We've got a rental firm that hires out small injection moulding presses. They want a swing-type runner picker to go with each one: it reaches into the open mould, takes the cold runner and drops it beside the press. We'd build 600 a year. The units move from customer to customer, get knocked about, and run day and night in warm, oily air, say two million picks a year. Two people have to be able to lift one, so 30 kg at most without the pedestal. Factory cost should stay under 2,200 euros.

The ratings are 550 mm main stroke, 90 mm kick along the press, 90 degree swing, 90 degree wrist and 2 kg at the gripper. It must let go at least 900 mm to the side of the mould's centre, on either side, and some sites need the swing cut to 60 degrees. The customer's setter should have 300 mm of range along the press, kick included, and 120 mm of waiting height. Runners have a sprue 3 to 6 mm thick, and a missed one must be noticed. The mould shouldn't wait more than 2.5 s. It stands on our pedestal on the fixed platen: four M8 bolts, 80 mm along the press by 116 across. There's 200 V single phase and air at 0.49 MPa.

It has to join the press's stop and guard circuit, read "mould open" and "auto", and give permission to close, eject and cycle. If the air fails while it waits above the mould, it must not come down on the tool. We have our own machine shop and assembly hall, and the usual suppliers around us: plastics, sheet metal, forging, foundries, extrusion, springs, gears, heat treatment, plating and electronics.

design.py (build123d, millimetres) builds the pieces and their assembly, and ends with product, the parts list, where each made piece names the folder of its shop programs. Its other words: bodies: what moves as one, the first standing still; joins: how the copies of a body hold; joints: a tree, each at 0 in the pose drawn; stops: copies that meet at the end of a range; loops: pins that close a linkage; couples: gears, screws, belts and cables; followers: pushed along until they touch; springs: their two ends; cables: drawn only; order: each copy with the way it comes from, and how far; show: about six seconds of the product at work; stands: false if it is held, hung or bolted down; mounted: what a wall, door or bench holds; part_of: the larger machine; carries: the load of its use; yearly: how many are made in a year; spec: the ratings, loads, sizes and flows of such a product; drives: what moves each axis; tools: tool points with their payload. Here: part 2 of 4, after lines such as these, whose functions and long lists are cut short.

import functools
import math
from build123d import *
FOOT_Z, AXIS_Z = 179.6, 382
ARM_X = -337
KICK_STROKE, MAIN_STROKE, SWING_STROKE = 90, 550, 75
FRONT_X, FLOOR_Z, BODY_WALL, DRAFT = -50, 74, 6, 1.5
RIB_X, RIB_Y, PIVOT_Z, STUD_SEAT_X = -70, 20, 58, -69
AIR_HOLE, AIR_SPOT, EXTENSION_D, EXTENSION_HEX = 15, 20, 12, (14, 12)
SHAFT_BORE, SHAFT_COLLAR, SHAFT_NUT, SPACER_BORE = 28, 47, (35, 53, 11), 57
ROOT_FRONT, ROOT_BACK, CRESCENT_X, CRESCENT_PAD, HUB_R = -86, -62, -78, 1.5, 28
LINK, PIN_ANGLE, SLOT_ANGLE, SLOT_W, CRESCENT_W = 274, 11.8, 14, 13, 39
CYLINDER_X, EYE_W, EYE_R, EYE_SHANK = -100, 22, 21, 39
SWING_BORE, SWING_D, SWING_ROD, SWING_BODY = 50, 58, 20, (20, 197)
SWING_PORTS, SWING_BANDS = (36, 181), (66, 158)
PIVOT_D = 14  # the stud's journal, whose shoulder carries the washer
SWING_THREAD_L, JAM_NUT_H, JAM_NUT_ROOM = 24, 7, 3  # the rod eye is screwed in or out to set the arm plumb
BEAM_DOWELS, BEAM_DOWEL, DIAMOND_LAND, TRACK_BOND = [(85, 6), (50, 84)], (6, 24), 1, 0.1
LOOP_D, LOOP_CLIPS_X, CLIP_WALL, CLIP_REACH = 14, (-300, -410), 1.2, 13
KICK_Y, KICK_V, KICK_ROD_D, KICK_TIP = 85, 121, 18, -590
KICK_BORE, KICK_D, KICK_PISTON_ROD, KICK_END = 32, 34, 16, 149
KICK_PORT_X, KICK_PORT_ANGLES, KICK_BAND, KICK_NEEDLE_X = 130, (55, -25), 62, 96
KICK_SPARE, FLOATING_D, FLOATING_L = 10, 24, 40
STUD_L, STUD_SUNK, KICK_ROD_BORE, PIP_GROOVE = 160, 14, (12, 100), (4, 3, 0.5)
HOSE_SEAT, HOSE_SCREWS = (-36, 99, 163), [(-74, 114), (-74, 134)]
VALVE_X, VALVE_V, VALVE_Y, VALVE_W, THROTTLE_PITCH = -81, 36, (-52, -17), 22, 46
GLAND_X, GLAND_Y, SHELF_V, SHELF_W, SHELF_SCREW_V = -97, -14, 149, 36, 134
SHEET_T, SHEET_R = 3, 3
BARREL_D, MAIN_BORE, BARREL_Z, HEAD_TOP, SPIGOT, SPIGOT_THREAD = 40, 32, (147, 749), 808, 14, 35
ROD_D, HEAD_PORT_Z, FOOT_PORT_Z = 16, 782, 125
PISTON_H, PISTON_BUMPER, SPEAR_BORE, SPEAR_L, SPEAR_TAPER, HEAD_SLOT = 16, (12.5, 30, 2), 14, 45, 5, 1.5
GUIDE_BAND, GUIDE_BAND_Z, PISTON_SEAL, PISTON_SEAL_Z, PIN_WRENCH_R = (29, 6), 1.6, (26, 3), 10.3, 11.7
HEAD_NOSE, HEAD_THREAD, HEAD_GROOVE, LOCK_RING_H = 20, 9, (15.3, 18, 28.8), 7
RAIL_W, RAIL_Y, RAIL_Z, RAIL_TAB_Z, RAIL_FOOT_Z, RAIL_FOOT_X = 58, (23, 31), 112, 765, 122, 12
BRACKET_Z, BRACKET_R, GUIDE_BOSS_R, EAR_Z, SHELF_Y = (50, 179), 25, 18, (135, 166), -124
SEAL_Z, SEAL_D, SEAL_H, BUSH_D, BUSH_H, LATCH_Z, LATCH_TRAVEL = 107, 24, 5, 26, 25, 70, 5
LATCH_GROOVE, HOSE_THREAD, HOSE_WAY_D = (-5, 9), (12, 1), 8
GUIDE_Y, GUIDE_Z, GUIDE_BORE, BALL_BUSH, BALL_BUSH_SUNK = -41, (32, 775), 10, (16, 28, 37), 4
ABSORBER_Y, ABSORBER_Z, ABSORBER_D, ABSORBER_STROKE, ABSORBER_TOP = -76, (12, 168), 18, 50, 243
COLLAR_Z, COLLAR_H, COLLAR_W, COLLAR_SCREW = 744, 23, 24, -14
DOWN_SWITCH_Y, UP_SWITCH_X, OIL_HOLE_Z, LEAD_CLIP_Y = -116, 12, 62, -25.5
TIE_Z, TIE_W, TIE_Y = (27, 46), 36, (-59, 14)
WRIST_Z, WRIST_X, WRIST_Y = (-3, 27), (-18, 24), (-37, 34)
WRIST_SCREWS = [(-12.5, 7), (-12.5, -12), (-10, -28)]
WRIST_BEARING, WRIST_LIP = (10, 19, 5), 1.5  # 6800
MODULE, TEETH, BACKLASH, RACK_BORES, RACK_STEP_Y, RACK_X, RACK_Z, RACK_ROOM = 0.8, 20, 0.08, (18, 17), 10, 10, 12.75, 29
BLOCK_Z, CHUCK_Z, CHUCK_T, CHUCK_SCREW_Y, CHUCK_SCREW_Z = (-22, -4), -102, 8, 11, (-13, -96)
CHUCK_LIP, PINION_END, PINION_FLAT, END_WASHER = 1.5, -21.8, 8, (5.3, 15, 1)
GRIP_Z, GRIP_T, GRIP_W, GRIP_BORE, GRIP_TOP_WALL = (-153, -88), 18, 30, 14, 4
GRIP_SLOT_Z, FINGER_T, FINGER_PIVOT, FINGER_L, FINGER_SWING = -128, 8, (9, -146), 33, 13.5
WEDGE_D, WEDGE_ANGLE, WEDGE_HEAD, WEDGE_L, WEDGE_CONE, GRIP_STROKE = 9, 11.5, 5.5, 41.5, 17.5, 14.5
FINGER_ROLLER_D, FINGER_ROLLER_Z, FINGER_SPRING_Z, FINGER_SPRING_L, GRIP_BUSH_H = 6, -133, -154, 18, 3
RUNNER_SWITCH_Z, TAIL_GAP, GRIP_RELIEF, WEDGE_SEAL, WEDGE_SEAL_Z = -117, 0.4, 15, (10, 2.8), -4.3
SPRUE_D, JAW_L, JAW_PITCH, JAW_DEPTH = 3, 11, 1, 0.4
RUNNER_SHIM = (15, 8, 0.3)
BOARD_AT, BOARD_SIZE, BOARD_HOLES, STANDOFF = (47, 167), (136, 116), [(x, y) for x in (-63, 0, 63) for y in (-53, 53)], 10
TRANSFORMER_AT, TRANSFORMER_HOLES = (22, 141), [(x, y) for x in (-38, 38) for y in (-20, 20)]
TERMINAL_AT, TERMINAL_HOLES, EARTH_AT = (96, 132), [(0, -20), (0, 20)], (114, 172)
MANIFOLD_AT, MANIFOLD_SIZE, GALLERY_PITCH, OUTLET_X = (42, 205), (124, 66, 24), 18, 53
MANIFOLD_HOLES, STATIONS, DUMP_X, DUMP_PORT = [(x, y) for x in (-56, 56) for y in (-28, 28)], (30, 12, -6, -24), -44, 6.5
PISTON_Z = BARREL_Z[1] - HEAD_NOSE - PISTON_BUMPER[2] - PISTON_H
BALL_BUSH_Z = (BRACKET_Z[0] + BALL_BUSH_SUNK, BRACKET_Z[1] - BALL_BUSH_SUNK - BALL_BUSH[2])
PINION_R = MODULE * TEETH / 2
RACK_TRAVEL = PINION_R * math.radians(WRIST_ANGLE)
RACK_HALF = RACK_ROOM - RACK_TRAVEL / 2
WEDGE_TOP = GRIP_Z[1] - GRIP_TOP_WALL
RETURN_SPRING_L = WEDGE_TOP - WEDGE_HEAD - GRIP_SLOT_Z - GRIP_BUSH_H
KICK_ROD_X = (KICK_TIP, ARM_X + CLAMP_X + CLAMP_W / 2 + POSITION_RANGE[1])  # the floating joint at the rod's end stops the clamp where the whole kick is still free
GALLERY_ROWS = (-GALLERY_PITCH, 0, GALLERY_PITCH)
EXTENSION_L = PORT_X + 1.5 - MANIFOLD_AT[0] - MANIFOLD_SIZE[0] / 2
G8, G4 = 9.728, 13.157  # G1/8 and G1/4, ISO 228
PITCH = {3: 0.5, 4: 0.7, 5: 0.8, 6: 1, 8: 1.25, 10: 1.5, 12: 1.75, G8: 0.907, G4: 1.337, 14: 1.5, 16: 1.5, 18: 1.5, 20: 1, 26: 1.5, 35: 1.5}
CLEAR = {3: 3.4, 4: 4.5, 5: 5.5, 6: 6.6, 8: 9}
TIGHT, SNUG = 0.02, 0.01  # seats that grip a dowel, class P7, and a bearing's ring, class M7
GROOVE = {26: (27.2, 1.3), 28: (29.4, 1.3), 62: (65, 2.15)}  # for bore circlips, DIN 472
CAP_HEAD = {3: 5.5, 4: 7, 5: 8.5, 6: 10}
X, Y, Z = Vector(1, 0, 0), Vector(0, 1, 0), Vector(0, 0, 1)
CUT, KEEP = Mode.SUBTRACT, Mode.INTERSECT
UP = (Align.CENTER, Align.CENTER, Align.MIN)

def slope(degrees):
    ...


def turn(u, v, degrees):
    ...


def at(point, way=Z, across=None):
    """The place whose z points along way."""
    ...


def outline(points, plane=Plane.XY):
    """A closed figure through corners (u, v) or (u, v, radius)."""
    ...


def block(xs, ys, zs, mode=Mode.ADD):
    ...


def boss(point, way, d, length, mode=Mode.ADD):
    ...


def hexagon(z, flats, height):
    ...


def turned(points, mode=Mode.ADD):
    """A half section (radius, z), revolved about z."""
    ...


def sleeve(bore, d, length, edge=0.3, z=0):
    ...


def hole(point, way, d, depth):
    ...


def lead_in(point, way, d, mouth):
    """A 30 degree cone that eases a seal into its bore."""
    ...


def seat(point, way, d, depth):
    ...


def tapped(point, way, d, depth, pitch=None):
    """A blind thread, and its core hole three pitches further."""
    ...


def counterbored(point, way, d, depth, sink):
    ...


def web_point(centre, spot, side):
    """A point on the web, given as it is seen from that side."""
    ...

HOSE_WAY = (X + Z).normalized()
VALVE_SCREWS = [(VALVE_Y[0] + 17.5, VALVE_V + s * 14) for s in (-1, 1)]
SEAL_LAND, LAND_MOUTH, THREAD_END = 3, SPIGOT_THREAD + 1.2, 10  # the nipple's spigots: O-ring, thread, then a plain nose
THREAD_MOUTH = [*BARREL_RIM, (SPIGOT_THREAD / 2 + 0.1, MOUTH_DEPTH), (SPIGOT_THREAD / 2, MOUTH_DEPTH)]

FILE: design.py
def make_lock_ring():  # flush with barrel and head
    r = BARREL_D / 2
    with BuildPart() as ring:
        turned([(u, LOCK_RING_H - z) for u, z in THREAD_MOUTH] + THREAD_MOUTH[::-1])
        for side in (-1, 1):
            block((-r, r), (side * (r - 1), side * r), (0, LOCK_RING_H), CUT)  # spanner flats
    return ring.part


def make_nipple():  # a pin wrench screws it down on the floor of the lower bracket's bore; its other nose stops the piston
    mouth, nose = SPIGOT_THREAD / 2, MAIN_BORE / 2 - 0.1
    half = [(mouth, 0.5), (mouth - 1.5, 0.5), (mouth - 1.5, SEAL_LAND), (mouth, SEAL_LAND), (mouth, THREAD_END - 1), (mouth - 1, THREAD_END), (nose, THREAD_END), (nose, SPIGOT - 0.3), (nose - 0.3, SPIGOT),
            (14, SPIGOT), (14, SPIGOT - 1), (9.5, SPIGOT - 1)]  # the recess lets the air under the piston
    with BuildPart() as nipple:
        turned(half + [(u, -z) for u, z in reversed(half)])
        for side in (-1, 1):
            hole((side * PIN_WRENCH_R, 0, SPIGOT - 1), -Z, 2.5, 4)
    return nipple.part


def groove(r, root, z, width):
    """Corners of a groove in a round of radius r, from above, with room beside the ring that starts at z."""
    return [(r, z + width + 0.2), (root / 2, z + width + 0.2), (root / 2, z - 0.2), (r, z - 0.2)]


def make_piston():  # only its guide band and seal touch the barrel; its spear enters the head and cushions the up stroke, and the bumper sits in its neck
    r, spear, neck = MAIN_BORE / 2 - 0.3, SPEAR_BORE / 2 - 0.1, PISTON_H + PISTON_BUMPER[2]
    with BuildPart() as piston:
        turned([(0, neck + SPEAR_L), (spear - 0.8, neck + SPEAR_L), (spear, neck + SPEAR_L - SPEAR_TAPER), (spear, neck), (6.5, neck), (6.5, PISTON_H), (r - 0.5, PISTON_H), (r, PISTON_H - 0.5),
                *groove(r, PISTON_SEAL[0], PISTON_SEAL_Z, PISTON_SEAL[1]), *groove(r, GUIDE_BAND[0], GUIDE_BAND_Z, GUIDE_BAND[1]), (r, 0.3), (r - 0.3, 0), (0, 0)])
        tapped((0, 0, 0), Z, 10, 16.5)
        for side in (-1, 1):
            hole((side * (PIN_WRENCH_R - 1.5), 0, PISTON_H), -Z, 2.5, 4)  # for the pin wrench
    return piston.part


def make_piston_rod():
    """It goes in from below, cone first, so neither the latch groove nor the flats pass the rod seal."""
    length, r, (under, over) = PISTON_Z - TIE_Z[1], ROD_D / 2 - 0.02, (LATCH_Z - TIE_Z[1] + z for z in LATCH_GROOVE)
    end = [(0, -14), (4, -14), (5, -13), (5, -3), (3.9, -3), (3.9, 0), (r - 0.8, 0)]
    with BuildPart() as rod:
        turned([*end, (r, 0.8), (r, under), (6, under), (6, over), (r, over), (r, length - 2.2), *[(u, length - z) for u, z in reversed(end)]])
        for side in (-1, 1):
            block((side * 7, side * 9), (-9, 9), (3, 12), CUT)  # spanner flats
    return rod.part


def make_guide_rod():
    """Hollow hardened shaft: it keeps the ram from turning and leads the wrist's tubes down."""
    length, r = GUIDE_Z[1] - GUIDE_Z[0], ROD_D / 2 - 0.01
    with BuildPart() as rod:
        turned([(GUIDE_BORE / 2 + 0.8, 0), (r - 0.8, 0), (r, 0.8), (r, length - 0.4), (r - 0.4, length), (GUIDE_BORE / 2, length), (GUIDE_BORE / 2, 0.8)])
        tapped((0, 0, length), -Z, HOSE_THREAD[0], 9, HOSE_THREAD[1])
    return rod.part


def bracket_plan():
    """As cast, with stock on the back."""
    back = RAIL_Y[0] + 2
    with BuildSketch() as plan:
        Circle(BRACKET_R)
        add(outline([(-BRACKET_R, 0), (BRACKET_R, 0), (BRACKET_R - 2, back, 4), (0, back + 0.7), (2 - BRACKET_R, back, 4)]))
        with Locations((0, GUIDE_Y)):
            Circle(GUIDE_BOSS_R)
        with Locations((0, GUIDE_Y / 2)):
            Rectangle(2 * GUIDE_BOSS_R - 5, -GUIDE_Y)
        fillet([v for v in plan.vertices() if abs(abs(v.X) - GUIDE_BOSS_R + 2.5) < 0.01], 4)
    return plan.sketch


def bracket_blank(stock=0):
    """The casting; the mould parts at x = 0, and its stock has draft from there."""

    def between(low, high):
        """All between two heights, thickest at the parting."""
        lean = 30 * slope(DRAFT)
        return outline([(-30, low), (0, low - lean), (30, low), (30, high), (0, high + lean), (-30, high)], Plane.XZ)

    with BuildPart() as bracket:
        for plan, low, high in ((bracket_plan(), BRACKET_Z[0] - stock, BRACKET_Z[1] + stock),
                                (outline([(-15, GUIDE_Y), (-14.5, ABSORBER_Y - 15, 14), (14.5, ABSORBER_Y - 15, 14), (15, GUIDE_Y)]), EAR_Z[0] - 1, EAR_Z[1] + stock),
                                (outline([(-13, ABSORBER_Y), (-8, SHELF_Y - 3, 7), (8, SHELF_Y - 3, 7), (13, ABSORBER_Y)]), EAR_Z[1] - 9, EAR_Z[1] + stock)):
            with BuildPart():
                extrude(plan, 200, dir=Z)
                extrude(between(low, high), 200, both=True, mode=KEEP)
        flare = []  # the ear flares up into the shelf
        for out, z, r in ((1, EAR_Z[0] + 1, 12), (23, EAR_Z[1] - 7, 10)):
            with BuildSketch(Plane.XY.offset(z)) as section, Locations((0, ABSORBER_Y - out)):
                Circle(r)
            flare.append(section.sketch)
        loft(flare, ruled=True)
        extrude(outline([(-9, FOOT_PORT_Z - 11, 8), (11, FOOT_PORT_Z - 11, 8), (11, FOOT_PORT_Z + 11, 8), (-9, FOOT_PORT_Z + 11, 8)], Plane.YZ.offset(-18)), BRACKET_R - 17 + stock, dir=-X, taper=3)
        extrude(outline([(-11, 55, 3), (11, 55, 3), (11, 97, 3), (-11, 97, 3)], Plane.YZ.offset(-18)), BRACKET_R - 17 + stock, dir=-X, taper=3)  # pad of the latch
        extrude(outline([(-36, 53, 2), (-19, 53, 2), (-19, 66, 2), (-36, 66, 2)], Plane.YZ.offset(-10)), 10, dir=-X, taper=3)
    return bracket.part


PAD_X, LATCH_SCREWS = -BRACKET_R - 1, [(4.5, 10), (-4.5, -10)]
OIL_WAY = (X + Y).normalized()
OIL_HOLE = Vector(0, GUIDE_Y, OIL_HOLE_Z) - OIL_WAY * GUIDE_BOSS_R


def make_lower_bracket():
    """The main cylinder's rod cover, with the guide rod's bushes and the absorber's ear."""
    low, high = BRACKET_Z
    with BuildPart() as bracket:
        add(bracket_blank())
        block((-30, 30), (SHELF_Y - 10, RAIL_Y[0]), (low, high), KEEP)
        with BuildSketch(Plane.XY.offset(EAR_Z[1])):
            with Locations((0, GUIDE_Y)):
                Rectangle(40, 100, align=(Align.CENTER, Align.MAX))
                Circle(GUIDE_BOSS_R + 0.05, mode=CUT)
                Rectangle(40, 16, mode=CUT)
        extrude(amount=2, mode=CUT)  # the ear's top
        hole((0, ABSORBER_Y, EAR_Z[0]), -Z, 32, 3)  # seat of the lock nut
        seat((0, 0, high), -Z, BARREL_D + 0.1, high - BARREL_Z[0])
        hole((0, 0, BARREL_Z[0]), -Z, SPIGOT_THREAD + 0.2, SEAL_LAND)
        lead_in((0, 0, BARREL_Z[0]), -Z, SPIGOT_THREAD + 0.2, LAND_MOUTH)  # for the nipple's lower O-ring
        hole((0, 0, BARREL_Z[0]), -Z, SPIGOT_THREAD, THREAD_END + 1)
        hole((0, 0, BARREL_Z[0]), -Z, SPIGOT_THREAD - PITCH[SPIGOT_THREAD], SPIGOT)
        hole((0, 0, high), -Z, 19, high - low)
        hole((0, 0, SEAL_Z), Z, SEAL_D, SEAL_H + 1)
        lead_in((0, 0, SEAL_Z), Z, SEAL_D, SEAL_D + 1.2)
        seat((0, 0, low), Z, BUSH_D, SEAL_Z - low)
        for z, way in ((low, Z), (high, -Z)):
            seat((0, GUIDE_Y, z), way, BALL_BUSH[1], high - low)
            hole(Vector(0, GUIDE_Y, z) + way * BALL_BUSH_SUNK, -way, *GROOVE[BALL_BUSH[1]])
        hole((0, ABSORBER_Y, EAR_Z[0]), Z, ABSORBER_D, EAR_Z[1] - EAR_Z[0])
        hole((0, DOWN_SWITCH_Y, EAR_Z[1]), -Z, 3, 10)
        hole((PAD_X, 0, FOOT_PORT_Z), X, G4, 9)
        hole((PAD_X, 0, FOOT_PORT_Z), X, 11.8, -PAD_X - 5)
        hole((PAD_X, 0, LATCH_Z), X, CLEAR[6], -PAD_X - 5)
        for y, z in LATCH_SCREWS:
            tapped((PAD_X, y, LATCH_Z + z), X, 3, 7)
        for side in (-1, 1):
            tapped((side * RAIL_FOOT_X, RAIL_Y[0], RAIL_FOOT_Z), -Y, 6, 10)
        tapped((UP_SWITCH_X, RAIL_Y[0], low + 17), -Y, 3, 6)
        hole(OIL_HOLE - OIL_WAY, OIL_WAY, 2.5, 7)
    return bracket.part


def make_rod_bush():
    with BuildPart() as bush:
        sleeve(ROD_D + 0.06, BUSH_D + 0.06, BUSH_H, 0.5)  # the bore closes by 0.04 when it is pressed in
    return bush.part


def make_bush_spacer():  # between the ball bushes
    with BuildPart() as spacer:
        sleeve(23, BALL_BUSH[1] - 0.2, BALL_BUSH_Z[1] - BALL_BUSH_Z[0] - BALL_BUSH[2] - 0.1)
    return spacer.part


def make_stroke_collar():
    """Clamped on the guide rod; its toe strikes the absorber, which sets the main stroke."""
    toe, jaw = ABSORBER_Y - GUIDE_Y - 3, -21
    with BuildPart() as collar:
        extrude(outline([(12, 0), (12, COLLAR_H, 2), (jaw, COLLAR_H, 2), (jaw, 4, 3.5), (toe, 4), (toe, 0)], Plane.YZ), COLLAR_W / 2, both=True)
        extrude(outline([(0, 0), (0, COLLAR_H), (toe, COLLAR_H, 16), (toe, 0)], Plane.YZ), 5, both=True)  # rib
        seat((0, 0, 0), Z, ROD_D, COLLAR_H)
        block((-0.75, 0.75), (toe, 0), (0, COLLAR_H), CUT)
        counterbored((-COLLAR_W / 2, COLLAR_SCREW, COLLAR_H / 2), X, 5, COLLAR_W / 2, 3)
        hole((0, COLLAR_SCREW, COLLAR_H / 2), X, 5, COLLAR_W / 2)
    return collar.part


# ---- Wrist ----

TIE_SCREW_Y, TIE_MIDDLE = GUIDE_Y - 12.5, sum(TIE_Z) / 2


def make_tie_plate():
    (low, high), half = TIE_Z, TIE_W / 2
    with BuildPart() as plate:
        extrude(outline([(-half, TIE_Y[0], 3), (half, TIE_Y[0], 3), (half, RAIL_Y[1], 2), (UP_SWITCH_X - 5, RAIL_Y[1], 2), (UP_SWITCH_X - 5, TIE_Y[1], 6.5), (-half, TIE_Y[1], 3)], Plane.XY.offset(low)), high - low, dir=Z)
        hole((0, 0, low), Z, 10, high - low)
        hole((0, 0, low), Z, 15, 1)  # clears the bearing's inner ring
        seat((0, GUIDE_Y, high), -Z, ROD_D, high - low)
        block((-0.75, 0.75), (TIE_Y[0], GUIDE_Y), TIE_Z, CUT)
        counterbored((-half, TIE_SCREW_Y, TIE_MIDDLE), X, 4, half, 6)
        hole((0, TIE_SCREW_Y, TIE_MIDDLE), X, 4, half)
        for x, y in WRIST_SCREWS:
            counterbored((x, y, high), -Z, 4, high - low, 5)
    return plate.part


def make_wrist_body():
    """The rack's bore is stepped: the far O-ring passes the pinion's window untouched, and each ring meets a lead-in."""
    (left, right), (near, far), (low, high) = WRIST_X, WRIST_Y, WRIST_Z
    with BuildPart() as body:
        extrude(outline([(left, near, 2), (right, near, 2), (right, far, 2), (2, far, 2), (left, TIE_Y[1] - 2, 2)], Plane.XY.offset(low)), high - low, dir=Z)
        seat((0, 0, high), -Z, WRIST_BEARING[1] - SNUG, high - low - WRIST_LIP)
        hole((0, 0, low), Z, 16, WRIST_LIP)
        seat((RACK_X, near, RACK_Z), Y, 20.2, 2.5)
        hole((RACK_X, near, RACK_Z), Y, 20, 8)
        hole((RACK_X, near, RACK_Z), Y, 19, 9.5)
        for d, start, end in zip(RACK_BORES, (near + 9.5, RACK_STEP_Y), (RACK_STEP_Y, RACK_ROOM)):
            hole((RACK_X, near, RACK_Z), Y, d, end - near)
            lead_in((RACK_X, start, RACK_Z), Y, d, d + 0.8)
        hole((RACK_X, far, RACK_Z), -Y, 5, far - RACK_ROOM)
        for x, y in WRIST_SCREWS:
            tapped((x, y, high), -Z, 4, 12)
    return body.part


def pinion_outline():
    """Involute teeth of 20 degrees; the first points along x."""
    base, tip, root = PINION_R * math.cos(math.radians(20)), PINION_R + MODULE, PINION_R - 1.25 * MODULE
    unwound = lambda r: math.degrees(math.sqrt(max(r * r - base * base, 0)) / base - math.acos(min(base / r, 1)))
    half = lambda r: math.degrees((math.pi * MODULE - BACKLASH) / 4 / PINION_R) + unwound(PINION_R) - unwound(r)
    radii = [root, base, (base + PINION_R) / 2, PINION_R, (PINION_R + tip) / 2, tip]
    tooth = [(r, -half(r)) for r in radii] + [(r, half(r)) for r in reversed(radii)]
    return [turn(r, 0, a + 360 * k / TEETH) for k in range(TEETH) for r, a in tooth]


PINION_Z = (WRIST_Z[0] + WRIST_LIP + WRIST_BEARING[2] + 1.5, WRIST_Z[1] - WRIST_BEARING[2] - 1.5)


def make_pinion():
    r, (low, high), journal = WRIST_BEARING[0] / 2 - 0.01, PINION_Z, WRIST_BEARING[0] / 2 + 0.005
    with BuildPart() as pinion:
        turned([(0, PINION_END), (r - 0.5, PINION_END), (r, PINION_END + 0.5), (r, WRIST_Z[0]), (journal, WRIST_Z[0] + 1), (journal, low - 1.5), (6.3, low - 1.5), (6.3, high + 1.5), (journal, high + 1.5),
                (journal, WRIST_Z[1] - 0.5), (r - 0.5, WRIST_Z[1]), (0, WRIST_Z[1])])
        extrude(outline(pinion_outline(), Plane.XY.offset(low)), high - low, dir=Z)
        block((WRIST_BEARING[0] / 2 - 1, r + 1), (-r, r), (CHUCK_SCREW_Z[0] - PINION_FLAT / 2, CHUCK_SCREW_Z[0] + PINION_FLAT / 2), CUT)  # flat for the set screw, closed at both ends
        tapped((0, 0, PINION_END), Z, 5, 11)  # the hand hangs on the end screw
    return pinion.part


RACK_HEAD, RACK_PITCH_X, RACK_GAPS = 6.5, PINION_R - RACK_X, [RACK_TRAVEL / 2 + k * math.pi * MODULE for k in range(-7, 3)]


def make_rack_piston():  # a piston at each end, recessed so that the air lifts it off its stop
    (r, small), inner = (d / 2 - 0.03 for d in RACK_BORES), RACK_HALF - RACK_HEAD
    end = lambda u: [(0, RACK_HALF - 0.5), (7, RACK_HALF - 0.5), (7, RACK_HALF), (u - 0.6, RACK_HALF), (u, RACK_HALF - 0.6), (u, inner + 4), (u - 1.17, inner + 4), (u - 1.17, inner + 1.8), (u, inner + 1.8)]
    with BuildPart() as rack:
        turned([*end(small), (small, -inner), (r, -inner - 0.5), *[(u, -z) for u, z in reversed(end(r))]])
        block((-r, RACK_PITCH_X - MODULE), (-r, r), (-inner, inner), CUT)
        wide = lambda depth: (math.pi * MODULE + BACKLASH) / 4 - depth * slope(20)
        for z in RACK_GAPS:
            extrude(outline([(RACK_PITCH_X + d, z + s * wide(d)) for d, s in ((-MODULE, -1), (1.25 * MODULE, -1), (1.25 * MODULE, 1), (-MODULE, 1))], Plane.XZ), r, both=True, mode=CUT)
    return rack.part


def make_wrist_plug():
    """From 22 mm hexagon bar; its nose stops the rack. z = 0 bears on the wrist body."""
    nose = WRIST_Y[0] + RACK_ROOM
    with BuildPart() as plug:
        hexagon(0, 22, 3)
        turned([(0, 0), (8.9, 0), (8.9, -2.5), (10, -2.5), (10, -6.4), (9.4, -7), (8.5, -7), (8.5, nose), (0, nose)])
        hole((0, 0, 3), -Z, 5, 3 - nose)
    return plug.part


def make_thrust_washer():
    with BuildPart() as washer:
        sleeve(WRIST_BEARING[0] + 0.1, 12.8, WRIST_Z[0] + WRIST_LIP - BLOCK_Z[1], 0.2)
    return washer.part


def make_clamp_block():
    (low, high), half = BLOCK_Z, GRIP_W / 2
    with BuildPart() as piece:
        extrude(outline([(-GRIP_T / 2, -half), (half, -half, 3), (half, half, 3), (-GRIP_T / 2, half)], Plane.XY.offset(low)), high - low, dir=Z)
        seat((0, 0, high), -Z, WRIST_BEARING[0], high - low)
        hole((half, 0, CHUCK_SCREW_Z[0]), -X, 6, half - 3)
        for side in (-1, 1):
            tapped((-GRIP_T / 2, side * CHUCK_SCREW_Y, CHUCK_SCREW_Z[0]), X, 4, 10)
    return piece.part


def make_chuck_plate():
    half, outer = GRIP_W / 2 + CHUCK_LIP, -GRIP_T / 2 - CHUCK_T
    with BuildPart() as plate:
        extrude(outline([(-half, CHUCK_Z, 1), (half, CHUCK_Z, 1), (half, BLOCK_Z[1], 1), (-half, BLOCK_Z[1], 1)], Plane.YZ.offset(outer)), CHUCK_T + CHUCK_LIP, dir=X)
        block((-GRIP_T / 2, 0), (-GRIP_W / 2 - 0.025, GRIP_W / 2 + 0.025), (CHUCK_Z, BLOCK_Z[1]), CUT)  # the channel lines up clamp block and gripper
        for z in CHUCK_SCREW_Z:
            for side in (-1, 1):
                counterbored((outer, side * CHUCK_SCREW_Y, z), X, 4, CHUCK_T, 4.5)
    return plate.part


# ---- Gripper ----


def make_gripper_body():
    (low, high), half = GRIP_Z, GRIP_W / 2
    with BuildPart() as body:
        extrude(outline([(-half, low, 4), (half, low, 4), (half, high), (-half, high)], Plane.YZ), GRIP_T / 2, both=True)
        hole((0, 0, low), Z, GRIP_BORE, WEDGE_TOP - low)
        hole((0, 0, low), Z, GRIP_RELIEF, GRIP_SLOT_Z - low)  # the seal passes the slot's edges untouched, and meets a lead-in
        lead_in((0, 0, GRIP_SLOT_Z), Z, GRIP_BORE, GRIP_BORE + 0.8)
        block((-FINGER_T / 2 - 0.05, FINGER_T / 2 + 0.05), (-half, half), (low, GRIP_SLOT_Z), CUT)
        hole((0, 0, high), -Z, 5, GRIP_TOP_WALL)
        for side in (-1, 1):
            hole((-GRIP_T / 2, side * FINGER_PIVOT[0], FINGER_PIVOT[1]), X, 3 - TIGHT, GRIP_T)
            tapped((-GRIP_T / 2, side * CHUCK_SCREW_Y, CHUCK_SCREW_Z[1]), X, 4, 10)
        tapped((0, -half, RUNNER_SWITCH_Z), Y, 3, 4.6)
    return body.part


def make_wedge_piston():  # z = 0 is its crown
    r, stem, shoulder = GRIP_BORE / 2 - 0.03, WEDGE_D / 2, GRIP_STROKE - WEDGE_HEAD - RETURN_SPRING_L  # the shoulder lands on the bush when the jaws find no runner
    with BuildPart() as wedge:
        turned([(0, -0.5), (5, -0.5), (5, 0), (r - 0.6, 0), (r, -0.6), *groove(r, WEDGE_SEAL[0], WEDGE_SEAL_Z, WEDGE_SEAL[1]), (r, -WEDGE_HEAD), (stem + 0.6, -WEDGE_HEAD), (stem + 0.6, shoulder), (stem, shoulder),
                (stem, WEDGE_CONE - WEDGE_L), (stem - WEDGE_CONE * slope(WEDGE_ANGLE), -WEDGE_L), (0, -WEDGE_L)])
    return wedge.part


def make_wedge_bush():  # guides the wedge and seats its spring
    with BuildPart() as bush:
        sleeve(WEDGE_D + 0.1, GRIP_BORE + 0.05, GRIP_BUSH_H, 0.2)
    return bush.part


def wedge_touch(z):
    """How far from the arm's line a roller at height z stands when it touches the raised wedge."""
    return WEDGE_D / 2 - (WEDGE_TOP - WEDGE_L + WEDGE_CONE - z) * slope(WEDGE_ANGLE) + FINGER_ROLLER_D / 2 / math.cos(math.radians(WEDGE_ANGLE))


FINGER_ROLLER = (wedge_touch(FINGER_ROLLER_Z) - FINGER_PIVOT[0], FINGER_ROLLER_Z - FINGER_PIVOT[1])
ROLLER_SHUT = turn(*FINGER_ROLLER, -FINGER_SWING)
JAW_LEAN = SPRUE_D / 2 / (FINGER_L - 1)  # the jaws are parallel on the thinnest sprue, and meet at their tips when empty
JAW_NOTCHES = [Vector(*turn(up * JAW_LEAN - FINGER_PIVOT[0], up + 1 - FINGER_L, FINGER_SWING)) + X * JAW_DEPTH for up in (JAW_PITCH * (k + 0.6) for k in range(10))]


def finger_blank():
    """Drawn open, about its pivot; the corners are given with the jaws shut, when the tail's corner stands TAIL_GAP inside the gripper's flank."""
    jaw, (u, w) = -FINGER_PIVOT[0], ROLLER_SHUT
    shut = [(jaw, 1 - FINGER_L), (jaw + 6, -FINGER_L - 1, 1.5), (2.5, -13, 10), (4.5, 0, 10), (GRIP_W / 2 + jaw - TAIL_GAP, w + 2.4, 2), (u - 2.5, w + 2.4, 2), (-4.2, -12, 6), (jaw + JAW_L * JAW_LEAN, JAW_L + 1 - FINGER_L)]
    with BuildPart() as finger:
        extrude(outline([(*turn(p[0], p[1], FINGER_SWING), *p[2:]) for p in shut], Plane.YZ), FINGER_T / 2, both=True)
        block((-2, 2), (-12, 12), (FINGER_ROLLER[1] - 4.5, 20), CUT)  # fork of the roller
        hole((-FINGER_T / 2, 0, 0), X, 3.1, FINGER_T)
        hole((-FINGER_T / 2, *FINGER_ROLLER), X, 2.5 - TIGHT, FINGER_T)
        hole((0, FINGER_SPRING_L / 2 + jaw, FINGER_SPRING_Z - FINGER_PIVOT[1]), -Y, 5, 6)
    return finger.part


def make_finger():
    with BuildPart() as finger:
        add(finger_blank())
        for y, z, _ in JAW_NOTCHES:
            extrude(outline([(y, z), (y - 2, z + 2), (y - 2, z - 2)], Plane.YZ), FINGER_T, both=True, mode=CUT)  # sharp teeth that bite into the sprue
    return finger.part


def make_finger_roller():
    with BuildPart() as roller:
        sleeve(2.6, FINGER_ROLLER_D, 3.8, 0.2, -1.9)
    return roller.part


def coil(outer, wire, length):
    with BuildPart() as spring:
        boss((0, 0, 0), Z, outer, length)
        hole((0, 0, 0), Z, outer - 2 * wire, length)
    return spring.part


RETURN_SPRING, FINGER_SPRING = (13.2, 0.9), (4, 0.45)


def make_return_spring():
    return coil(*RETURN_SPRING, RETURN_SPRING_L)


def make_finger_spring():
    return coil(*FINGER_SPRING, FINGER_SPRING_L)


# ---- Inside the body ----

VALVE_SCREW_Y = GALLERY_PITCH / 2
VALVE_BOLTS = [(x + side * 4.5, side * VALVE_SCREW_Y) for x in (*STATIONS, DUMP_X) for side in (-1, 1)]
DUMP_PORTS = [(-DUMP_PORT, 0), (DUMP_PORT, 0), (0, -GALLERY_PITCH)]  # inlet, outlet, exhaust
GALLERY_BORES = [(-1, -GALLERY_PITCH, STATIONS[0] + 4), (-1, 0, DUMP_X - DUMP_PORT + 3), (-1, GALLERY_PITCH, STATIONS[0] + 4), (1, 0, DUMP_X + DUMP_PORT - 3)]  # the end that it opens at, its y, and the x that it reaches


def make_manifold():
    """A supply gallery between two exhaust galleries, each with a hole up to every valve. The supply's only way in is through the dump valve."""
    length, width, height = MANIFOLD_SIZE
    with BuildPart() as manifold:
        Box(length, width, height, align=UP)
        for end, y, reach in GALLERY_BORES:
            mouth = (end * length / 2, y, height / 2)
            hole(mouth, -X * end, G8, 8)
            hole(mouth, -X * end, 8.8, length / 2 - end * reach)
        for x in STATIONS:
            for y in GALLERY_ROWS:
                hole((x, y, height), -Z, 4, height / 2)
        for x, y in DUMP_PORTS:
            hole((DUMP_X + x, y, height), -Z, 5, height / 2)
        hole((OUTLET_X, 0, height), -Z, G8, 6.5)
        hole((OUTLET_X, 0, height), -Z, 8.8, height / 2)
        for x, y in VALVE_BOLTS:
            tapped((x, y, height), -Z, 3, 6)
        for x, y in MANIFOLD_HOLES:
            hole((x, y, 0), Z, CLEAR[4], height)
    return manifold.part


def make_port_extension():
    """From hexagon bar: it leads a gallery out through the body's back. z = 0 seats on the manifold; both threads are G1/8."""
    r, (flats, height) = EXTENSION_D / 2, EXTENSION_HEX
    with BuildPart() as extension:
        hexagon(EXTENSION_L, flats, height)
        turned([(0, -6.5), (G8 / 2 - 0.6, -6.5), (G8 / 2, -5.9), (G8 / 2, -1.5), (4.2, -1.5), (4.2, 0), (r - 0.3, 0), (r, 0.3), (r, EXTENSION_L), (0, EXTENSION_L)])
        hole((0, 0, -6.5), Z, 5.5, EXTENSION_L + height)
        tapped((0, 0, EXTENSION_L + height), -Z, G8, 7.5)
    return extension.part


def make_control_board():
    with BuildPart() as board:
        with BuildSketch():
            Rectangle(*BOARD_SIZE)
            with Locations(*BOARD_HOLES):
                Circle(1.6, mode=CUT)
        extrude(amount=1.6)
    return board.part


# ---- Bought parts ----


@functools.cache
def make_screw(kind, d, length):
    """ISO 4762 "cap", ISO 7380 "button", ISO 10642 "sunk", ISO 4017 "hex" or ISO 4026 "set"."""
    r, tip, key = d / 2, min(0.12 * d, 0.6), {3: 2.5, 4: 3, 5: 4, 6: 5, 8: 6}[d]
    shank = [(0, -length), (r - tip, -length), (r, tip - length)]
    with BuildPart() as screw:
        if kind == "cap":
            turned(shank + [(r, 0), (CAP_HEAD[d] / 2, 0), (CAP_HEAD[d] / 2, 0.9 * d), (CAP_HEAD[d] / 2 - 0.08 * d, d), (0, d)])
        elif kind == "button":
            turned(shank + [(r, 0), (0.95 * d, 0), (0.95 * d, 0.08 * d), (0.86 * d, 0.22 * d), (0.39 * d, 0.55 * d), (0, 0.55 * d)])
        elif kind == "sunk":
            turned(shank + [(r, -0.62 * d), (1.12 * d, 0), (0, 0)])
        else:
            turned(shank + [(r, 0), (0, 0)])
        if kind == "hex":
            hexagon(0, 13, 5.3)
        else:
            top, key = {"cap": (d, key), "button": (0.55 * d, 0.62 * d), "sunk": (0, 0.66 * d), "set": (0, 0.5 * d)}[kind]
            with BuildSketch(Plane.XY.offset(top)):
                RegularPolygon(key / 2, 6, major_radius=False)
            extrude(amount=-(0.55 if kind == "cap" else 0.35) * d, mode=CUT)
    return screw.part


@functools.cache
def make_nut(d, flats, height):
    with BuildPart() as nut:
        hexagon(0, flats, height)
        turned([(d / 2, 0), (flats / 2, 0), (0.6 * flats, 0.075 * flats), (0.6 * flats, height - 0.075 * flats), (flats / 2, height), (d / 2, height)] if height > 0.2 * flats
               else [(d / 2, 0), (flats, 0), (flats, height), (d / 2, height)], KEEP)
    return nut.part


@functools.cache
def make_lock_nut(d):
    """ISO 7040, with its nylon insert."""
    flats, height, top = {4: (7, 3.2, 5), 6: (10, 5.2, 7), 10: (16, 8.4, 11.4)}[d]
    with BuildPart() as nut:
        add(make_nut(d, flats, height))
        turned([(d / 2, height), (0.47 * flats, height), (0.47 * flats, top - 0.07 * flats), (0.4 * flats, top), (d / 2, top)])
    return nut.part


@functools.cache
def make_ring(bore, d, height):
    """A washer, a seal, a bush or one ring of a bearing."""
    with BuildPart() as ring:
        boss((0, 0, 0), Z, d, height)
        hole((0, 0, 0), Z, bore, height)
    return ring.part


def make_inner_ring(bore, d, width):
    return make_ring(bore, round(bore + 0.32 * (d - bore), 1), width)


def make_outer_ring(bore, d, width):
    """With the balls and shields, which stand back from its faces."""
    inner, outer = round(bore + 0.32 * (d - bore), 1) / 2 + 0.05, d / 2 - 0.16 * (d - bore)
    with BuildPart() as ring:
        turned([(inner, 0.3), (outer, 0.3), (outer, 0), (d / 2, 0), (d / 2, width), (outer, width), (outer, width - 0.3), (inner, width - 0.3)])
    return ring.part


@functools.cache
def make_o_ring(bore, cord):
    with BuildPart() as ring:
        Torus((bore + cord) / 2, cord / 2)
    return ring.part


@functools.cache
def make_dowel(d, length):
    with BuildPart() as pin:
        boss((0, 0, 0), Z, d, length)
        chamfer(pin.edges().filter_by(GeomType.CIRCLE), d / 10)
    return pin.part


def make_diamond_pin(d, length):
    """Its lower half is ground to g6 and relieved to two lands that lie across x, so it holds the angle and leaves the distance to the round dowel free."""
    land, r, edge = DIAMOND_LAND / 2, d / 2 - 0.005, d / 10
    tip = math.sqrt(r * r - land * land)
    with BuildPart() as pin:
        turned([(0, 0), (r - edge, 0), (r, edge), (r, length / 2), (d / 2, length / 2), (d / 2, length - edge), (d / 2 - edge, length), (0, length)])
        for side in (-1, 1):
            extrude(outline([(side * land, tip), (side * (land + tip * slope(30)), 0), (side * land, -tip), (side * d, -d), (side * d, d)]), length / 2, dir=Z, mode=CUT)
    return pin.part


@functools.cache
def make_circlip(bore):
    """DIN 472, as it sits in its groove."""
    (d, width), depth = GROOVE[bore], 5 if bore > 40 else 2.3
    thick = round(width - 0.14, 1)
    with BuildPart() as clip:
        boss((0, 0, 0), Z, d - 0.1, thick)
        hole((0.3 * depth, 0, 0), Z, d - 2 * depth, thick)
        block((0, d), (-0.06 * d, 0.06 * d), (0, thick), CUT)
    return clip.part


TOOTHED_T, LUG_T = 0.5, 0.8


@functools.cache
def make_toothed_washer():
    with BuildPart() as washer:
        add(make_ring(4.3, 8, TOOTHED_T))
        with PolarLocations(4, 8):
            Box(2, 1, TOOTHED_T, align=UP, mode=CUT)
    return washer.part


def make_ring_lug():
    with BuildPart() as lug:
        add(make_ring(4.3, 8, LUG_T))
        block((3, 9), (-1.7, 1.7), (0, LUG_T))
        boss((7, 0, 2.1), X, 4.2, 10)
        hole((17, 0, 2.1), -X, 2.2, 8)
    return lug.part


def make_stop_stud():
    with BuildPart() as rod:
        turned([(0, 0), (5, 0), (5, 0.6 - STUD_L), (4.4, -STUD_L), (0, -STUD_L)])
    return rod.part


def make_shaft_nut():
    d, across, height = SHAFT_NUT
    with BuildPart() as nut:
        turned([(d / 2, 0), (22, 0), (across / 2, 2.3), (across / 2, height), (d / 2, height)])
        with PolarLocations(across / 2, 4):
            Box(5, 6, height, align=UP, mode=CUT)
    return nut.part

def make_guide_band():
    """A slit band, opened to go into its groove."""
    with BuildPart() as band:
        add(make_ring(GUIDE_BAND[0], MAIN_BORE - 0.04, GUIDE_BAND[1]))
        block((0, MAIN_BORE), (-0.75, 0.75), (0, GUIDE_BAND[1]), CUT)
    return band.part


def make_lip_seal(root, width, bore):
    """A piston seal with one thin lip, drawn free."""
    r, lip = bore / 2, 0.06 * (bore - root)
    with BuildPart() as seal:
        turned([(root / 2, 0), (r - lip, 0), (r + lip, 0.5 * width), (r - lip, width), (root / 2, width)])
    return seal.part


def make_floating_joint():
    """It lets the kick rod lie 0.5 and 5 degrees off the piston rod."""
    with BuildPart() as coupler:
        turned([(0, 0), (FLOATING_D / 2 - 0.5, 0), (FLOATING_D / 2, 0.5), (FLOATING_D / 2, FLOATING_L - 7), (FLOATING_D / 2 - 1, FLOATING_L - 6), (5, FLOATING_L - 6), (5, FLOATING_L + 13), (4, FLOATING_L + 14), (0, FLOATING_L + 14)])
        hexagon(FLOATING_L - 6, 17, 6)
        for side in (-1, 1):
            block((side * 11, side * FLOATING_D), (-FLOATING_D, FLOATING_D), (8, 20), CUT)
        hole((0, 0, 0), Z, 10, 19)
    return coupler.part


FITTING = {3: (8, 8), 4: (9.5, 8), 6: (12.5, 13), 8: (15, 14), 12: (21, 17)}  # tube: body, hexagon
BRANCH_L = 16


def stud(d, flats):
    """A fitting's thread and hexagon; z = 0 seats on the port."""
    boss((0, 0, 0), -Z, d, 3.5 if d == 5 else 5.5 if d == G8 else 7)
    hexagon(0, flats, 3 if d == 5 else 5)


def fitting_end(tube, height, bend=90):
    """The mouth of an angled fitting, and the way out of it."""
    way = Vector(math.sin(math.radians(bend)), 0, math.cos(math.radians(bend)))
    return Vector(0, 0, height) + way * (FITTING[tube][0] + (9 if bend == 90 else 6)), way


@functools.cache
def make_elbow(d, tube, height, bend=90, needle=0, branch=0, bore=0):
    """A push-in elbow; with a needle, a speed controller; with a branch, a tee for a second tube."""
    body, flats = FITTING[tube]
    mouth, way = fitting_end(tube, height, bend)
    neck = 0.76 * body
    with BuildPart() as elbow:
        stud(d, 17 if d == G4 else flats)
        boss((0, 0, 0), Z, neck, height)
        with Locations((0, 0, height)):
            Sphere(neck / 2 + 0.3)
        boss((0, 0, height), way, neck, body / 2 + 5)
        boss(mouth - way * 3.5, -way, body, 0.7 * body)
        boss(mouth, -way, tube + 2, 4)
        boss(mouth, -way, body - 2.5, 1.5)  # release collar
        if needle:
            hexagon(height + neck / 2 - 1, 0.8 * body, 4)
            boss((0, 0, height), Z, 0.3 * body, needle)
            boss((0, 0, height + needle), -Z, 0.7 * body, 4)
        if branch:
            boss((0, 0, height), -way, FITTING[branch][0], BRANCH_L)
            hole(Z * height - way * BRANCH_L, way, branch + 0.2, 8)
            hole((0, 0, height), -way, branch / 2, BRANCH_L)
        hole(mouth, -way, tube + 0.2, 0.75 * body)
        hole((0, 0, height), way, bore or tube / 2, body + 4)
        hole((0, 0, height + 0.2 * bore), -Z, bore or min(tube, d) / 2, height + 10)
    return elbow.part


@functools.cache
def make_straight(d, tube, length, bore=0):
    body, flats = FITTING[tube][0], max(FITTING[tube][1], d + 3)
    with BuildPart() as fitting:
        stud(d, flats)
        boss((0, 0, 0), Z, min(body, flats) - 0.3, length - 2)
        boss((0, 0, 0), Z, tube + 2.5, length)
        hole((0, 0, length), -Z, tube + 0.2, length - 3)
        hole((0, 0, -8), Z, bore or tube / 2, 12)
    return fitting.part


def make_silencer():
    with BuildPart() as silencer:
        stud(G8, 12)
        turned([(0, 5), (5.5, 5), (4, 17), (0, 17)])
        hole((0, 0, -6), Z, 5, 18)
    return silencer.part


def make_exhaust_throttle():
    with BuildPart() as throttle:
        stud(G4, 17)
        turned([(0, 0), (8.4, 0), (8.4, 34), (10, 34), (10, 47), (9, 48), (6.5, 48), (6.5, 54), (3, 54), (3, 62), (7, 62), (7, 68), (6, 69), (0, 69)])
        hexagon(35, 21, 8)
        hole((0, 0, -7), Z, 8, 36)
    return throttle.part


@functools.cache
def make_gland(d, flats, bore, height):
    with BuildPart() as gland:
        boss((0, 0, 0), -Z, d, 8)
        hexagon(0, flats, 4)
        boss((0, 0, 0), Z, d - 0.5, height)
        hexagon(height - 12, flats, 10)
        hole((0, 0, -8), Z, bore, height + 8)
    return gland.part


def make_connector(d, poles):
    with BuildPart() as connector:
        turned([(0, -8), (d / 2, -8), (d / 2, 0), (d / 2 + 3, 0), (d / 2 + 3, 3), (d / 2, 3), (d / 2, 14), (d / 2 - 1.5, 14), (d / 2 - 1.5, 5), (0, 5)])
        block((d / 2 - 2.5, d / 2 - 1), (-1, 1), (5, 14))  # key
        with Locations((0, 0, 5)), PolarLocations(d / 2 - 4.5, poles):
            Cylinder(0.5, 7, align=UP)
    return connector.part


def make_screw_plug():
    with BuildPart() as plug:
        turned([(0, -5.5), (G8 / 2, -5.5), (G8 / 2, 0), (7, 0), (7, 3), (0, 3)])
        with BuildSketch(Plane.XY.offset(3)):
            RegularPolygon(2.5, 6, major_radius=False)
        extrude(amount=-5, mode=CUT)
    return plug.part


RELIEF_NUT, RELIEF_R, RELIEF_BEND = 19, 76, 52


def relief_point(degrees):
    way = Vector(math.sin(math.radians(degrees)), 0, math.cos(math.radians(degrees)))
    return Vector(RELIEF_R * (1 - way.Z), 0, RELIEF_NUT + RELIEF_R * way.X), way


def make_strain_relief():
    """A gland with a spiral tail, bent by its cable."""
    centre = Axis((RELIEF_R, 0, RELIEF_NUT), Y)
    with BuildPart() as relief:
        boss((0, 0, 0), -Z, 20, 8)
        hexagon(0, 27, RELIEF_NUT - 4)
        turned([(0, 0), (13, 0), (13, RELIEF_NUT - 4), (10, RELIEF_NUT), (0, RELIEF_NUT)])
        with BuildSketch(Plane.XY.offset(RELIEF_NUT)):
            Circle(8.5)
        revolve(axis=centre, revolution_arc=RELIEF_BEND)
        for k in range(6):
            point, way = relief_point(4 + 7.4 * k)
            boss(point, way, 24 - 0.6 * k, 4.5)
        point, way = relief_point(RELIEF_BEND)
        boss(point, -way, 21, 7)
        hole((0, 0, -8), Z, 14, RELIEF_NUT + 8)
        with BuildSketch(Plane.XY.offset(RELIEF_NUT)):
            Circle(7)
        revolve(axis=centre, revolution_arc=RELIEF_BEND + 1, mode=CUT)
    return relief.part


# The lines of each tied bundle: x, y and diameter
LOOP_LINES = [(2.8, 0, 8), (-4.1, 0, 5.5)]
ARM_LINES = [(-0.6, 2.2, 12), (-0.6, -5.9, 4), (4.6, -3.1, 2.5), (2.8, -6.4, 2.5)]
LEAD_LINES = [(1.4, 0, 3), (-1.4, 0, 2.5)]


def make_cable_tie(lines):
    """Drawn tight, so that it presses 0.2 into its lines; its tail is cut off."""
    x, y, d = lines[0]
    with BuildSketch() as bundle:
        for u, v, across in lines:
            with Locations((u, v)):
                Circle(across / 2 - 0.2)
        make_hull(bundle.edges())
    with BuildPart() as tie:
        extrude(offset(bundle.sketch, 1, mode=Mode.PRIVATE), 1.25, both=True)
        block((x - 2.2, x + 2.2), (y + d / 2, y + d / 2 + 3.5), (-2.2, 2.2))
        block((x - 1.3, x + 1.3), (y + d / 2 + 1, y + d / 2 + 3.5), (-1.35, 1.35), CUT)  # window of the pawl
        extrude(bundle.sketch, 3, both=True, mode=CUT)
    return tie.part


def make_loop_clip():
    """A P-clip; its screw is at the origin, and its bundle runs along y."""
    centre = (CLIP_REACH, -5, LOOP_D / 2 + CLIP_WALL + 0.1)
    with BuildPart() as clip:
        block((-5, CLIP_REACH), (-5, 5), (0, 2 * CLIP_WALL))
        boss(centre, Y, LOOP_D + 2 * CLIP_WALL, 10)
        hole(centre, Y, LOOP_D, 10)
        hole((0, 0, 0), Z, CLEAR[4], 2 * CLIP_WALL)
    return clip.part


def make_lead_clip():
    """Its lead runs along x."""
    with BuildPart() as clip:
        block((-4, 4), (-5, 5), (0, 1.5))
        extrude(outline([(-3, 1), (3, 1), (3, 7, 2), (-3, 7, 2)], Plane.YZ), 2, both=True)
        hole((-4, 0, 4.5), X, 3, 8)
    return clip.part


def make_cable_bush(bore, d, length, collar):
    """A rubber bush that lines a hole of size d, and is squeezed into it; z = 0 is the face that its collar lies on."""
    with BuildPart() as bush:
        turned([(bore / 2, -length), (d / 2 - 0.2, -length), (d / 2 + 0.2, 1 - length), (d / 2 + 0.2, 0), (d / 2 + collar, 0), (d / 2 + collar, 1.5), (bore / 2, 1.5)])
    return bush.part


SWING_ROOM = (48, 166)


def make_swing_cylinder():
    """Its origin is the pivot, and its ports face +y."""
    (low, high), r = SWING_BODY, SWING_D / 2
    with BuildPart() as cylinder:
        turned([(0, low), (r - 1, low), (r, low + 1), (r, low + 30), (r - 0.4, low + 30), (r - 0.4, low + 31), (r, low + 31), (r, high - 31), (r - 0.4, high - 31), (r - 0.4, high - 30), (r, high - 30),
                (r, high - 1), (r - 1, high), (15, high), (15, high + 10), (14, high + 11), (0, high + 11)])
        extrude(outline([(-15, low + 1), (-15, -15, 8), (15, -15, 8), (15, low + 1)], Plane.YZ), EYE_W / 2, both=True)
        hole((-EYE_W, 0, 0), X, PIVOT_D + 0.02, 2 * EYE_W)
        for z, end in zip(SWING_PORTS, (low - 1, high + 1)):
            for side in (-1, 1):
                block((-r, r), (side * (r - 2), side * r), (end, 2 * z - end - math.copysign(6, z - end)), CUT)
            hole((0, r - 2, z), -Y, G4, 9)
            boss((0, 2 - r, z), -Y, 12, 5)  # cushion needle and its nut
            boss((0, 2 - r, z), -Y, 6, 11)
        hole((0, 0, SWING_ROOM[0]), Z, SWING_BORE, SWING_ROOM[1] - SWING_ROOM[0])
        hole((0, 0, SWING_ROOM[1]), Z, SWING_ROD + 0.1, 50)
    return cylinder.part


JAM_NUT_Z = LINK - EYE_SHANK - JAM_NUT_H
SWING_ROD_END = JAM_NUT_Z - JAM_NUT_ROOM


def make_swing_piston():
    top, tip = SWING_ROOM[1] - SWING_STROKE, SWING_ROD_END + SWING_THREAD_L
    with BuildPart() as piston:
        turned([(0, SWING_ROOM[0]), (SWING_BORE / 2 - 0.05, SWING_ROOM[0]), (SWING_BORE / 2 - 0.05, top), (SWING_ROD / 2, top), (SWING_ROD / 2, SWING_ROD_END), (7, SWING_ROD_END),
                (7, tip - 1), (6, tip), (0, tip)])
    return piston.part


KICK_ROOM, KICK_PISTON_END = (-150, -20), ROOT_BACK - KICK_ROD_X[1] - FLOATING_L


def make_kick_cylinder():
    """Its origin is the shoulder behind its nose; both ports are in the rear cover. It has stroke to spare, so the buffer takes the kick's outer end and the air cushion its inner one."""
    end, r = ROOT_BACK - KICK_END, KICK_D / 2
    with BuildPart() as cylinder:
        turned([(0, end), (r - 1, end), (r, end + 1), (r, end + 34), (r - 0.5, end + 34), (r - 0.5, end + 36), (r, end + 36), (r, -38), (r - 0.5, -38), (r - 0.5, -36), (r, -36), (r, 0), (13, 0), (13, 19), (12, 20), (0, 20)])
        for angle in KICK_PORT_ANGLES:
            way = Vector(*turn(1, 0, angle))
            mouth = way * (r - 2) + Z * (ROOT_BACK - KICK_PORT_X)
            hole(mouth, way, 17, 3)
            hole(mouth, -way, G8, 7)
        for d, length in ((8, 6), (4, 10)):
            boss((0, 2 - r, ROOT_BACK - KICK_NEEDLE_X), -Y, d, length)  # cushion needle and its nut
        hole((0, 0, KICK_ROOM[0]), Z, KICK_BORE, KICK_ROOM[1] - KICK_ROOM[0])
        hole((0, 0, KICK_ROOM[1]), Z, KICK_PISTON_ROD + 0.1, 70)
    return cylinder.part


def make_kick_piston():
    back, front, end = KICK_ROOM[0] + KICK_STROKE, KICK_ROOM[1] - KICK_SPARE, KICK_PISTON_END
    with BuildPart() as piston:
        turned([(0, back), (KICK_BORE / 2 - 0.05, back), (KICK_BORE / 2 - 0.05, front), (KICK_PISTON_ROD / 2, front), (KICK_PISTON_ROD / 2, end), (5, end), (5, end - 18), (0, end - 18)])
    return piston.part


def make_band_switch(d):
    """A reed switch at +x, on a band round a cylinder."""
    with BuildPart() as switch:
        boss((0, 0, -4), Z, d + 1.2, 8)
        block((d / 2, d / 2 + 10), (-6, 6), (-20, 4))
        boss((d / 2 + 6, -10, 0), Y, 7, 20)
        hole((0, 0, -30), Z, d, 60)
    return switch.part


def make_flat_switch(width, height, length):
    """A flat inductive switch with an oblong hole to set it by; its screw is at the origin and it senses at +x."""
    with BuildPart() as switch:
        extrude(outline([(-6, -width / 2, 1.5), (length - 6, -width / 2, 1.5), (length - 6, width / 2, 1.5), (-6, width / 2, 1.5)]), height)
        for z, d in ((0, 3.2), (4, 6.2)):
            with BuildSketch(Plane.XY.offset(z)):
                SlotCenterToCenter(3, d)
            extrude(amount=height, mode=CUT)
    return switch.part


def make_runner_shim():
    """It lifts the runner switch off the gripper and ends short of the sensing end; the screw is at the origin."""
    length, width, thick = RUNNER_SHIM
    with BuildPart() as shim:
        block((-6, length - 6), (-width / 2, width / 2), (0, thick))
        hole((0, 0, 0), Z, CLEAR[3], thick)
    return shim.part


def make_down_switch():
    """An inductive switch with a domed head, which senses the absorber's disc at +x; its screw is at the origin."""
    with BuildPart() as switch:
        block((0, 17), (-5, 5), (0, 5))
        for x, height in ((0, 10), (17, 14)):
            with BuildPart(), Locations((x, 0, 0)):
                lump = Cylinder(7.5, height, align=UP)
                fillet(lump.edges().sort_by(Axis.Z)[-1], 4 if x == 0 else 7)
        hole((0, 0, 0), Z, CLEAR[3], 4)
        hole((0, 0, 4), Z, 6.2, 6)
    return switch.part


def make_absorber():
    length = ABSORBER_Z[1] - ABSORBER_Z[0]
    with BuildPart() as absorber:
        turned([(0, 0), (8, 0), (8, 12), (ABSORBER_D / 2, 13), (ABSORBER_D / 2, length - 1), (8, length), (2.55, length), (2.55, length - 30), (5.05, length - 30), (5.05, length - 40 - ABSORBER_STROKE), (0, length - 40 - ABSORBER_STROKE)])
    return absorber.part


def make_absorber_rod():
    piston, top = ABSORBER_Z[1] - ABSORBER_Z[0] - 30, ABSORBER_TOP - ABSORBER_Z[0]
    with BuildPart() as rod:
        turned([(0, piston - 10), (5, piston - 10), (5, piston), (2.5, piston), (2.5, top - 23), (13, top - 23), (14, top - 21), (13, top - 19), (4, top - 19), (4, top - 9), (0, top - 9)])
    return rod.part


def make_absorber_cap():
    with BuildPart() as cap:
        turned([(0, -9), (3.9, -9), (3.9, -19), (10, -19), (10, 0, 7), (0, 0)])
    return cap.part


def make_latch():
    """A pin cylinder that its spring extends; z = 0 is its mounting face, and its push-in port looks along x."""
    with BuildPart() as latch:
        extrude(outline([(-14, -8, 1.5), (14, -8, 1.5), (14, 8, 1.5), (-14, 8, 1.5)]), 20)
        hole((0, 0, 0), Z, 6.1, 8)
        hole((0, 0, 8), Z, 10.1, 5 + LATCH_TRAVEL)
        for y, z in LATCH_SCREWS:
            hole((z, y, 0), Z, 3.2, 20)
        boss((14, -3, 10), X, 8, 3)
        hole((17, -3, 10), -X, 4.2, 8)
    return latch.part


def make_latch_pin():
    tip = PAD_X + 6.2 + LATCH_TRAVEL
    with BuildPart() as pin:
        turned([(0, tip), (2.7, tip), (3, tip + 0.3), (3, 8 + LATCH_TRAVEL), (5, 8 + LATCH_TRAVEL), (5, 13 + LATCH_TRAVEL), (0, 13 + LATCH_TRAVEL)])
    return pin.part


OUTLET_PITCH = 24


def make_main_valve():
    half = (VALVE_Y[1] - VALVE_Y[0]) / 2
    with BuildPart() as valve:
        Box(VALVE_W, 2 * half, 74)
        for side in (-1, 1):
            block((-10.5, 10.5), (-14, 14), (side * 37, side * 77))  # coils
        for z in (-THROTTLE_PITCH / 2, 0, THROTTLE_PITCH / 2):
            hole((0, -half, z), Y, G4, 9)
        for z in (-OUTLET_PITCH / 2, OUTLET_PITCH / 2):
            hole((0, half, z), -Y, G4, 9)
        for y, v in VALVE_SCREWS:
            hole((-VALVE_W, y - sum(VALVE_Y) / 2, v - VALVE_V), X, 4.3, 2 * VALVE_W)
    return valve.part


def make_valve(tube, outlets=(-16, 16)):
    """A manifold valve with its push-in outlets on top and its coils at +y."""
    with BuildPart() as valve:
        block((-7.5, 7.5), (-24, 24), (0, 20))
        block((-7, 7), (24, 52), (1, 25))
        for y in outlets:
            boss((0, y, 20), Z, tube + 5, 6)
            hole((0, y, 26), -Z, tube + 0.2, 12)
        for y in GALLERY_ROWS:
            hole((0, y, 0), Z, 4, 8)
        for side in (-1, 1):
            hole((side * 4.5, side * VALVE_SCREW_Y, 0), Z, 3.2, 20)
    return valve.part


def make_dump_valve():
    """Drawn with its coil on, when its inlet is open to its outlet; without current the outlet is open to the exhaust."""
    with BuildPart() as valve:
        block((-10, 10), (-24, 24), (0, 20))
        block((-8, 8), (24, 40), (1, 22))
        for x, y in DUMP_PORTS:
            hole((x, y, 0), Z, 5, 13)
        hole((-DUMP_PORT, 0, 9), X, 4.8, 2 * DUMP_PORT)
        for side in (-1, 1):
            hole((side * 4.5, side * VALVE_SCREW_Y, 0), Z, 3.2, 20)
    return valve.part


def make_transformer():
    with BuildPart() as transformer:
        block((-43, 43), (-26, 26), (0, 2))
        block((-33, 33), (-27.5, 27.5), (12, 48))
        extrude(outline([(-22, -17, 5), (22, -17, 5), (22, 17, 5), (-22, 17, 5)]), 60)
        for x, y in TRANSFORMER_HOLES:
            hole((x, y, 0), Z, CLEAR[4], 2)
    return transformer.part


def make_terminal_block():
    with BuildPart() as terminals:
        block((-12, 12), (-25, 25), (0, 4))
        block((-12, 12), (-15, 15), (0, 18))
        boss((0, 0, 18), Z, 11, 12)  # fuse holder
        for x, y in TERMINAL_HOLES:
            hole((x, y, 0), Z, CLEAR[3], 4)
        for side in (-1, 1):
            for y in (-9, 9):
                hole((side * 12, y, 10), -X * side, 3.5, 8)
    return terminals.part


def make_standoff():
    with BuildPart() as standoff:
        hexagon(0, 5.5, STANDOFF)
        boss((0, 0, 0), -Z, 3, 6)
        hole((0, 0, STANDOFF), -Z, 3, 7)
    return standoff.part


# ---- Places ----

BASE = Pos(0, 0, FOOT_Z)
SWING, CARRIAGE, ARM = BASE * Pos(0, 0, AXIS_Z), BASE * Pos(ARM_X, 0, AXIS_Z), BASE * Pos(ARM_X, 0, 0)
LEAN = BASE * Pos(CYLINDER_X, 0, PIVOT_Z) * Rot(-PIN_ANGLE, 0, 0)
EYE = LEAN * Pos(0, 0, LINK)
KICK = SWING * at((ROOT_BACK, KICK_Y, KICK_V), -X, -Y)
BOARD = BASE * at(web_point(BOARD_AT, (0, 0), -1) - Y * STANDOFF, -Y, X)
TRANSFORMER, TERMINALS, MANIFOLD = (BASE * at(web_point(centre, (0, 0), 1), Y, -X) for centre in (TRANSFORMER_AT, TERMINAL_AT, MANIFOLD_AT))
VALVES = [MANIFOLD * Pos(x, 0, MANIFOLD_SIZE[2]) for x in (*STATIONS, DUMP_X)]
GALLERIES = [MANIFOLD * at((-MANIFOLD_SIZE[0] / 2, y, MANIFOLD_SIZE[2] / 2), -X, Z) for y in GALLERY_ROWS]
OUTSIDE_PORTS = [place * Pos(0, 0, EXTENSION_L + EXTENSION_HEX[1]) for place in GALLERIES]
OUTLET = MANIFOLD * at((OUTLET_X, 0, MANIFOLD_SIZE[2]), Z, Y)
SWING_THROTTLES = [LEAN * at((0, SWING_D / 2 - 2, z), Y, way) for z, way in zip(SWING_PORTS, (-Z, (X - 2 * Z).normalized()))]
KICK_THROTTLES = [KICK * at(Vector(*turn(KICK_D / 2 - 2, 0, a), ROOT_BACK - KICK_PORT_X), Vector(*turn(1, 0, a)), Z) for a in KICK_PORT_ANGLES]
HOSE_GLAND = SWING * at(HOSE_SEAT, HOSE_WAY, Y)
RELIEF = CARRIAGE * at((GLAND_X, GLAND_Y, SHELF_V + SHEET_T), Z, (Y - 0.4 * X).normalized())
VALVE_ELBOWS = [CARRIAGE * at((VALVE_X, VALVE_Y[1], VALVE_V + s * OUTLET_PITCH / 2), Y, (X + 1.7 * s * Z).normalized()) for s in (1, -1)]
SUPPLY_ELBOW = CARRIAGE * at((VALVE_X, VALVE_Y[0], VALVE_V), -Y, (0.8 * Z - X).normalized())
MAIN_ELBOWS = [ARM * at((1.8 - BARREL_D / 2, 0, HEAD_PORT_Z), -X, -Z), ARM * at((PAD_X, 0, FOOT_PORT_Z), -X, Z)]
HOSE_ELBOW = ARM * at((0, GUIDE_Y, GUIDE_Z[1]), Z, X)
LATCH = ARM * at((PAD_X, 0, LATCH_Z), -X, Z)
DOWN_SWITCH = ARM * at((0, DOWN_SWITCH_Y, EAR_Z[1]), Z, Y)
UP_SWITCH = ARM * at((UP_SWITCH_X, RAIL_Y[0], BRACKET_Z[0] + 17), Y, -Z)
RUNNER_SWITCH = ARM * at((0, -GRIP_W / 2 - RUNNER_SHIM[2], RUNNER_SWITCH_Z), -Y, -Z)
RACK = ARM * at((RACK_X, -RACK_TRAVEL / 2, RACK_Z), Y, X)
PLUG = ARM * at((RACK_X, WRIST_Y[0], RACK_Z), -Y, X)
WRIST_THROTTLES = [PLUG * Pos(0, 0, 3), ARM * at((RACK_X, WRIST_Y[1], RACK_Z), Y, X)]
GRIP_FITTING = ARM * Pos(0, 0, GRIP_Z[1])
FINGERS = [ARM * Rot(0, 0, a) * Pos(0, *FINGER_PIVOT) for a in (0, 180)]
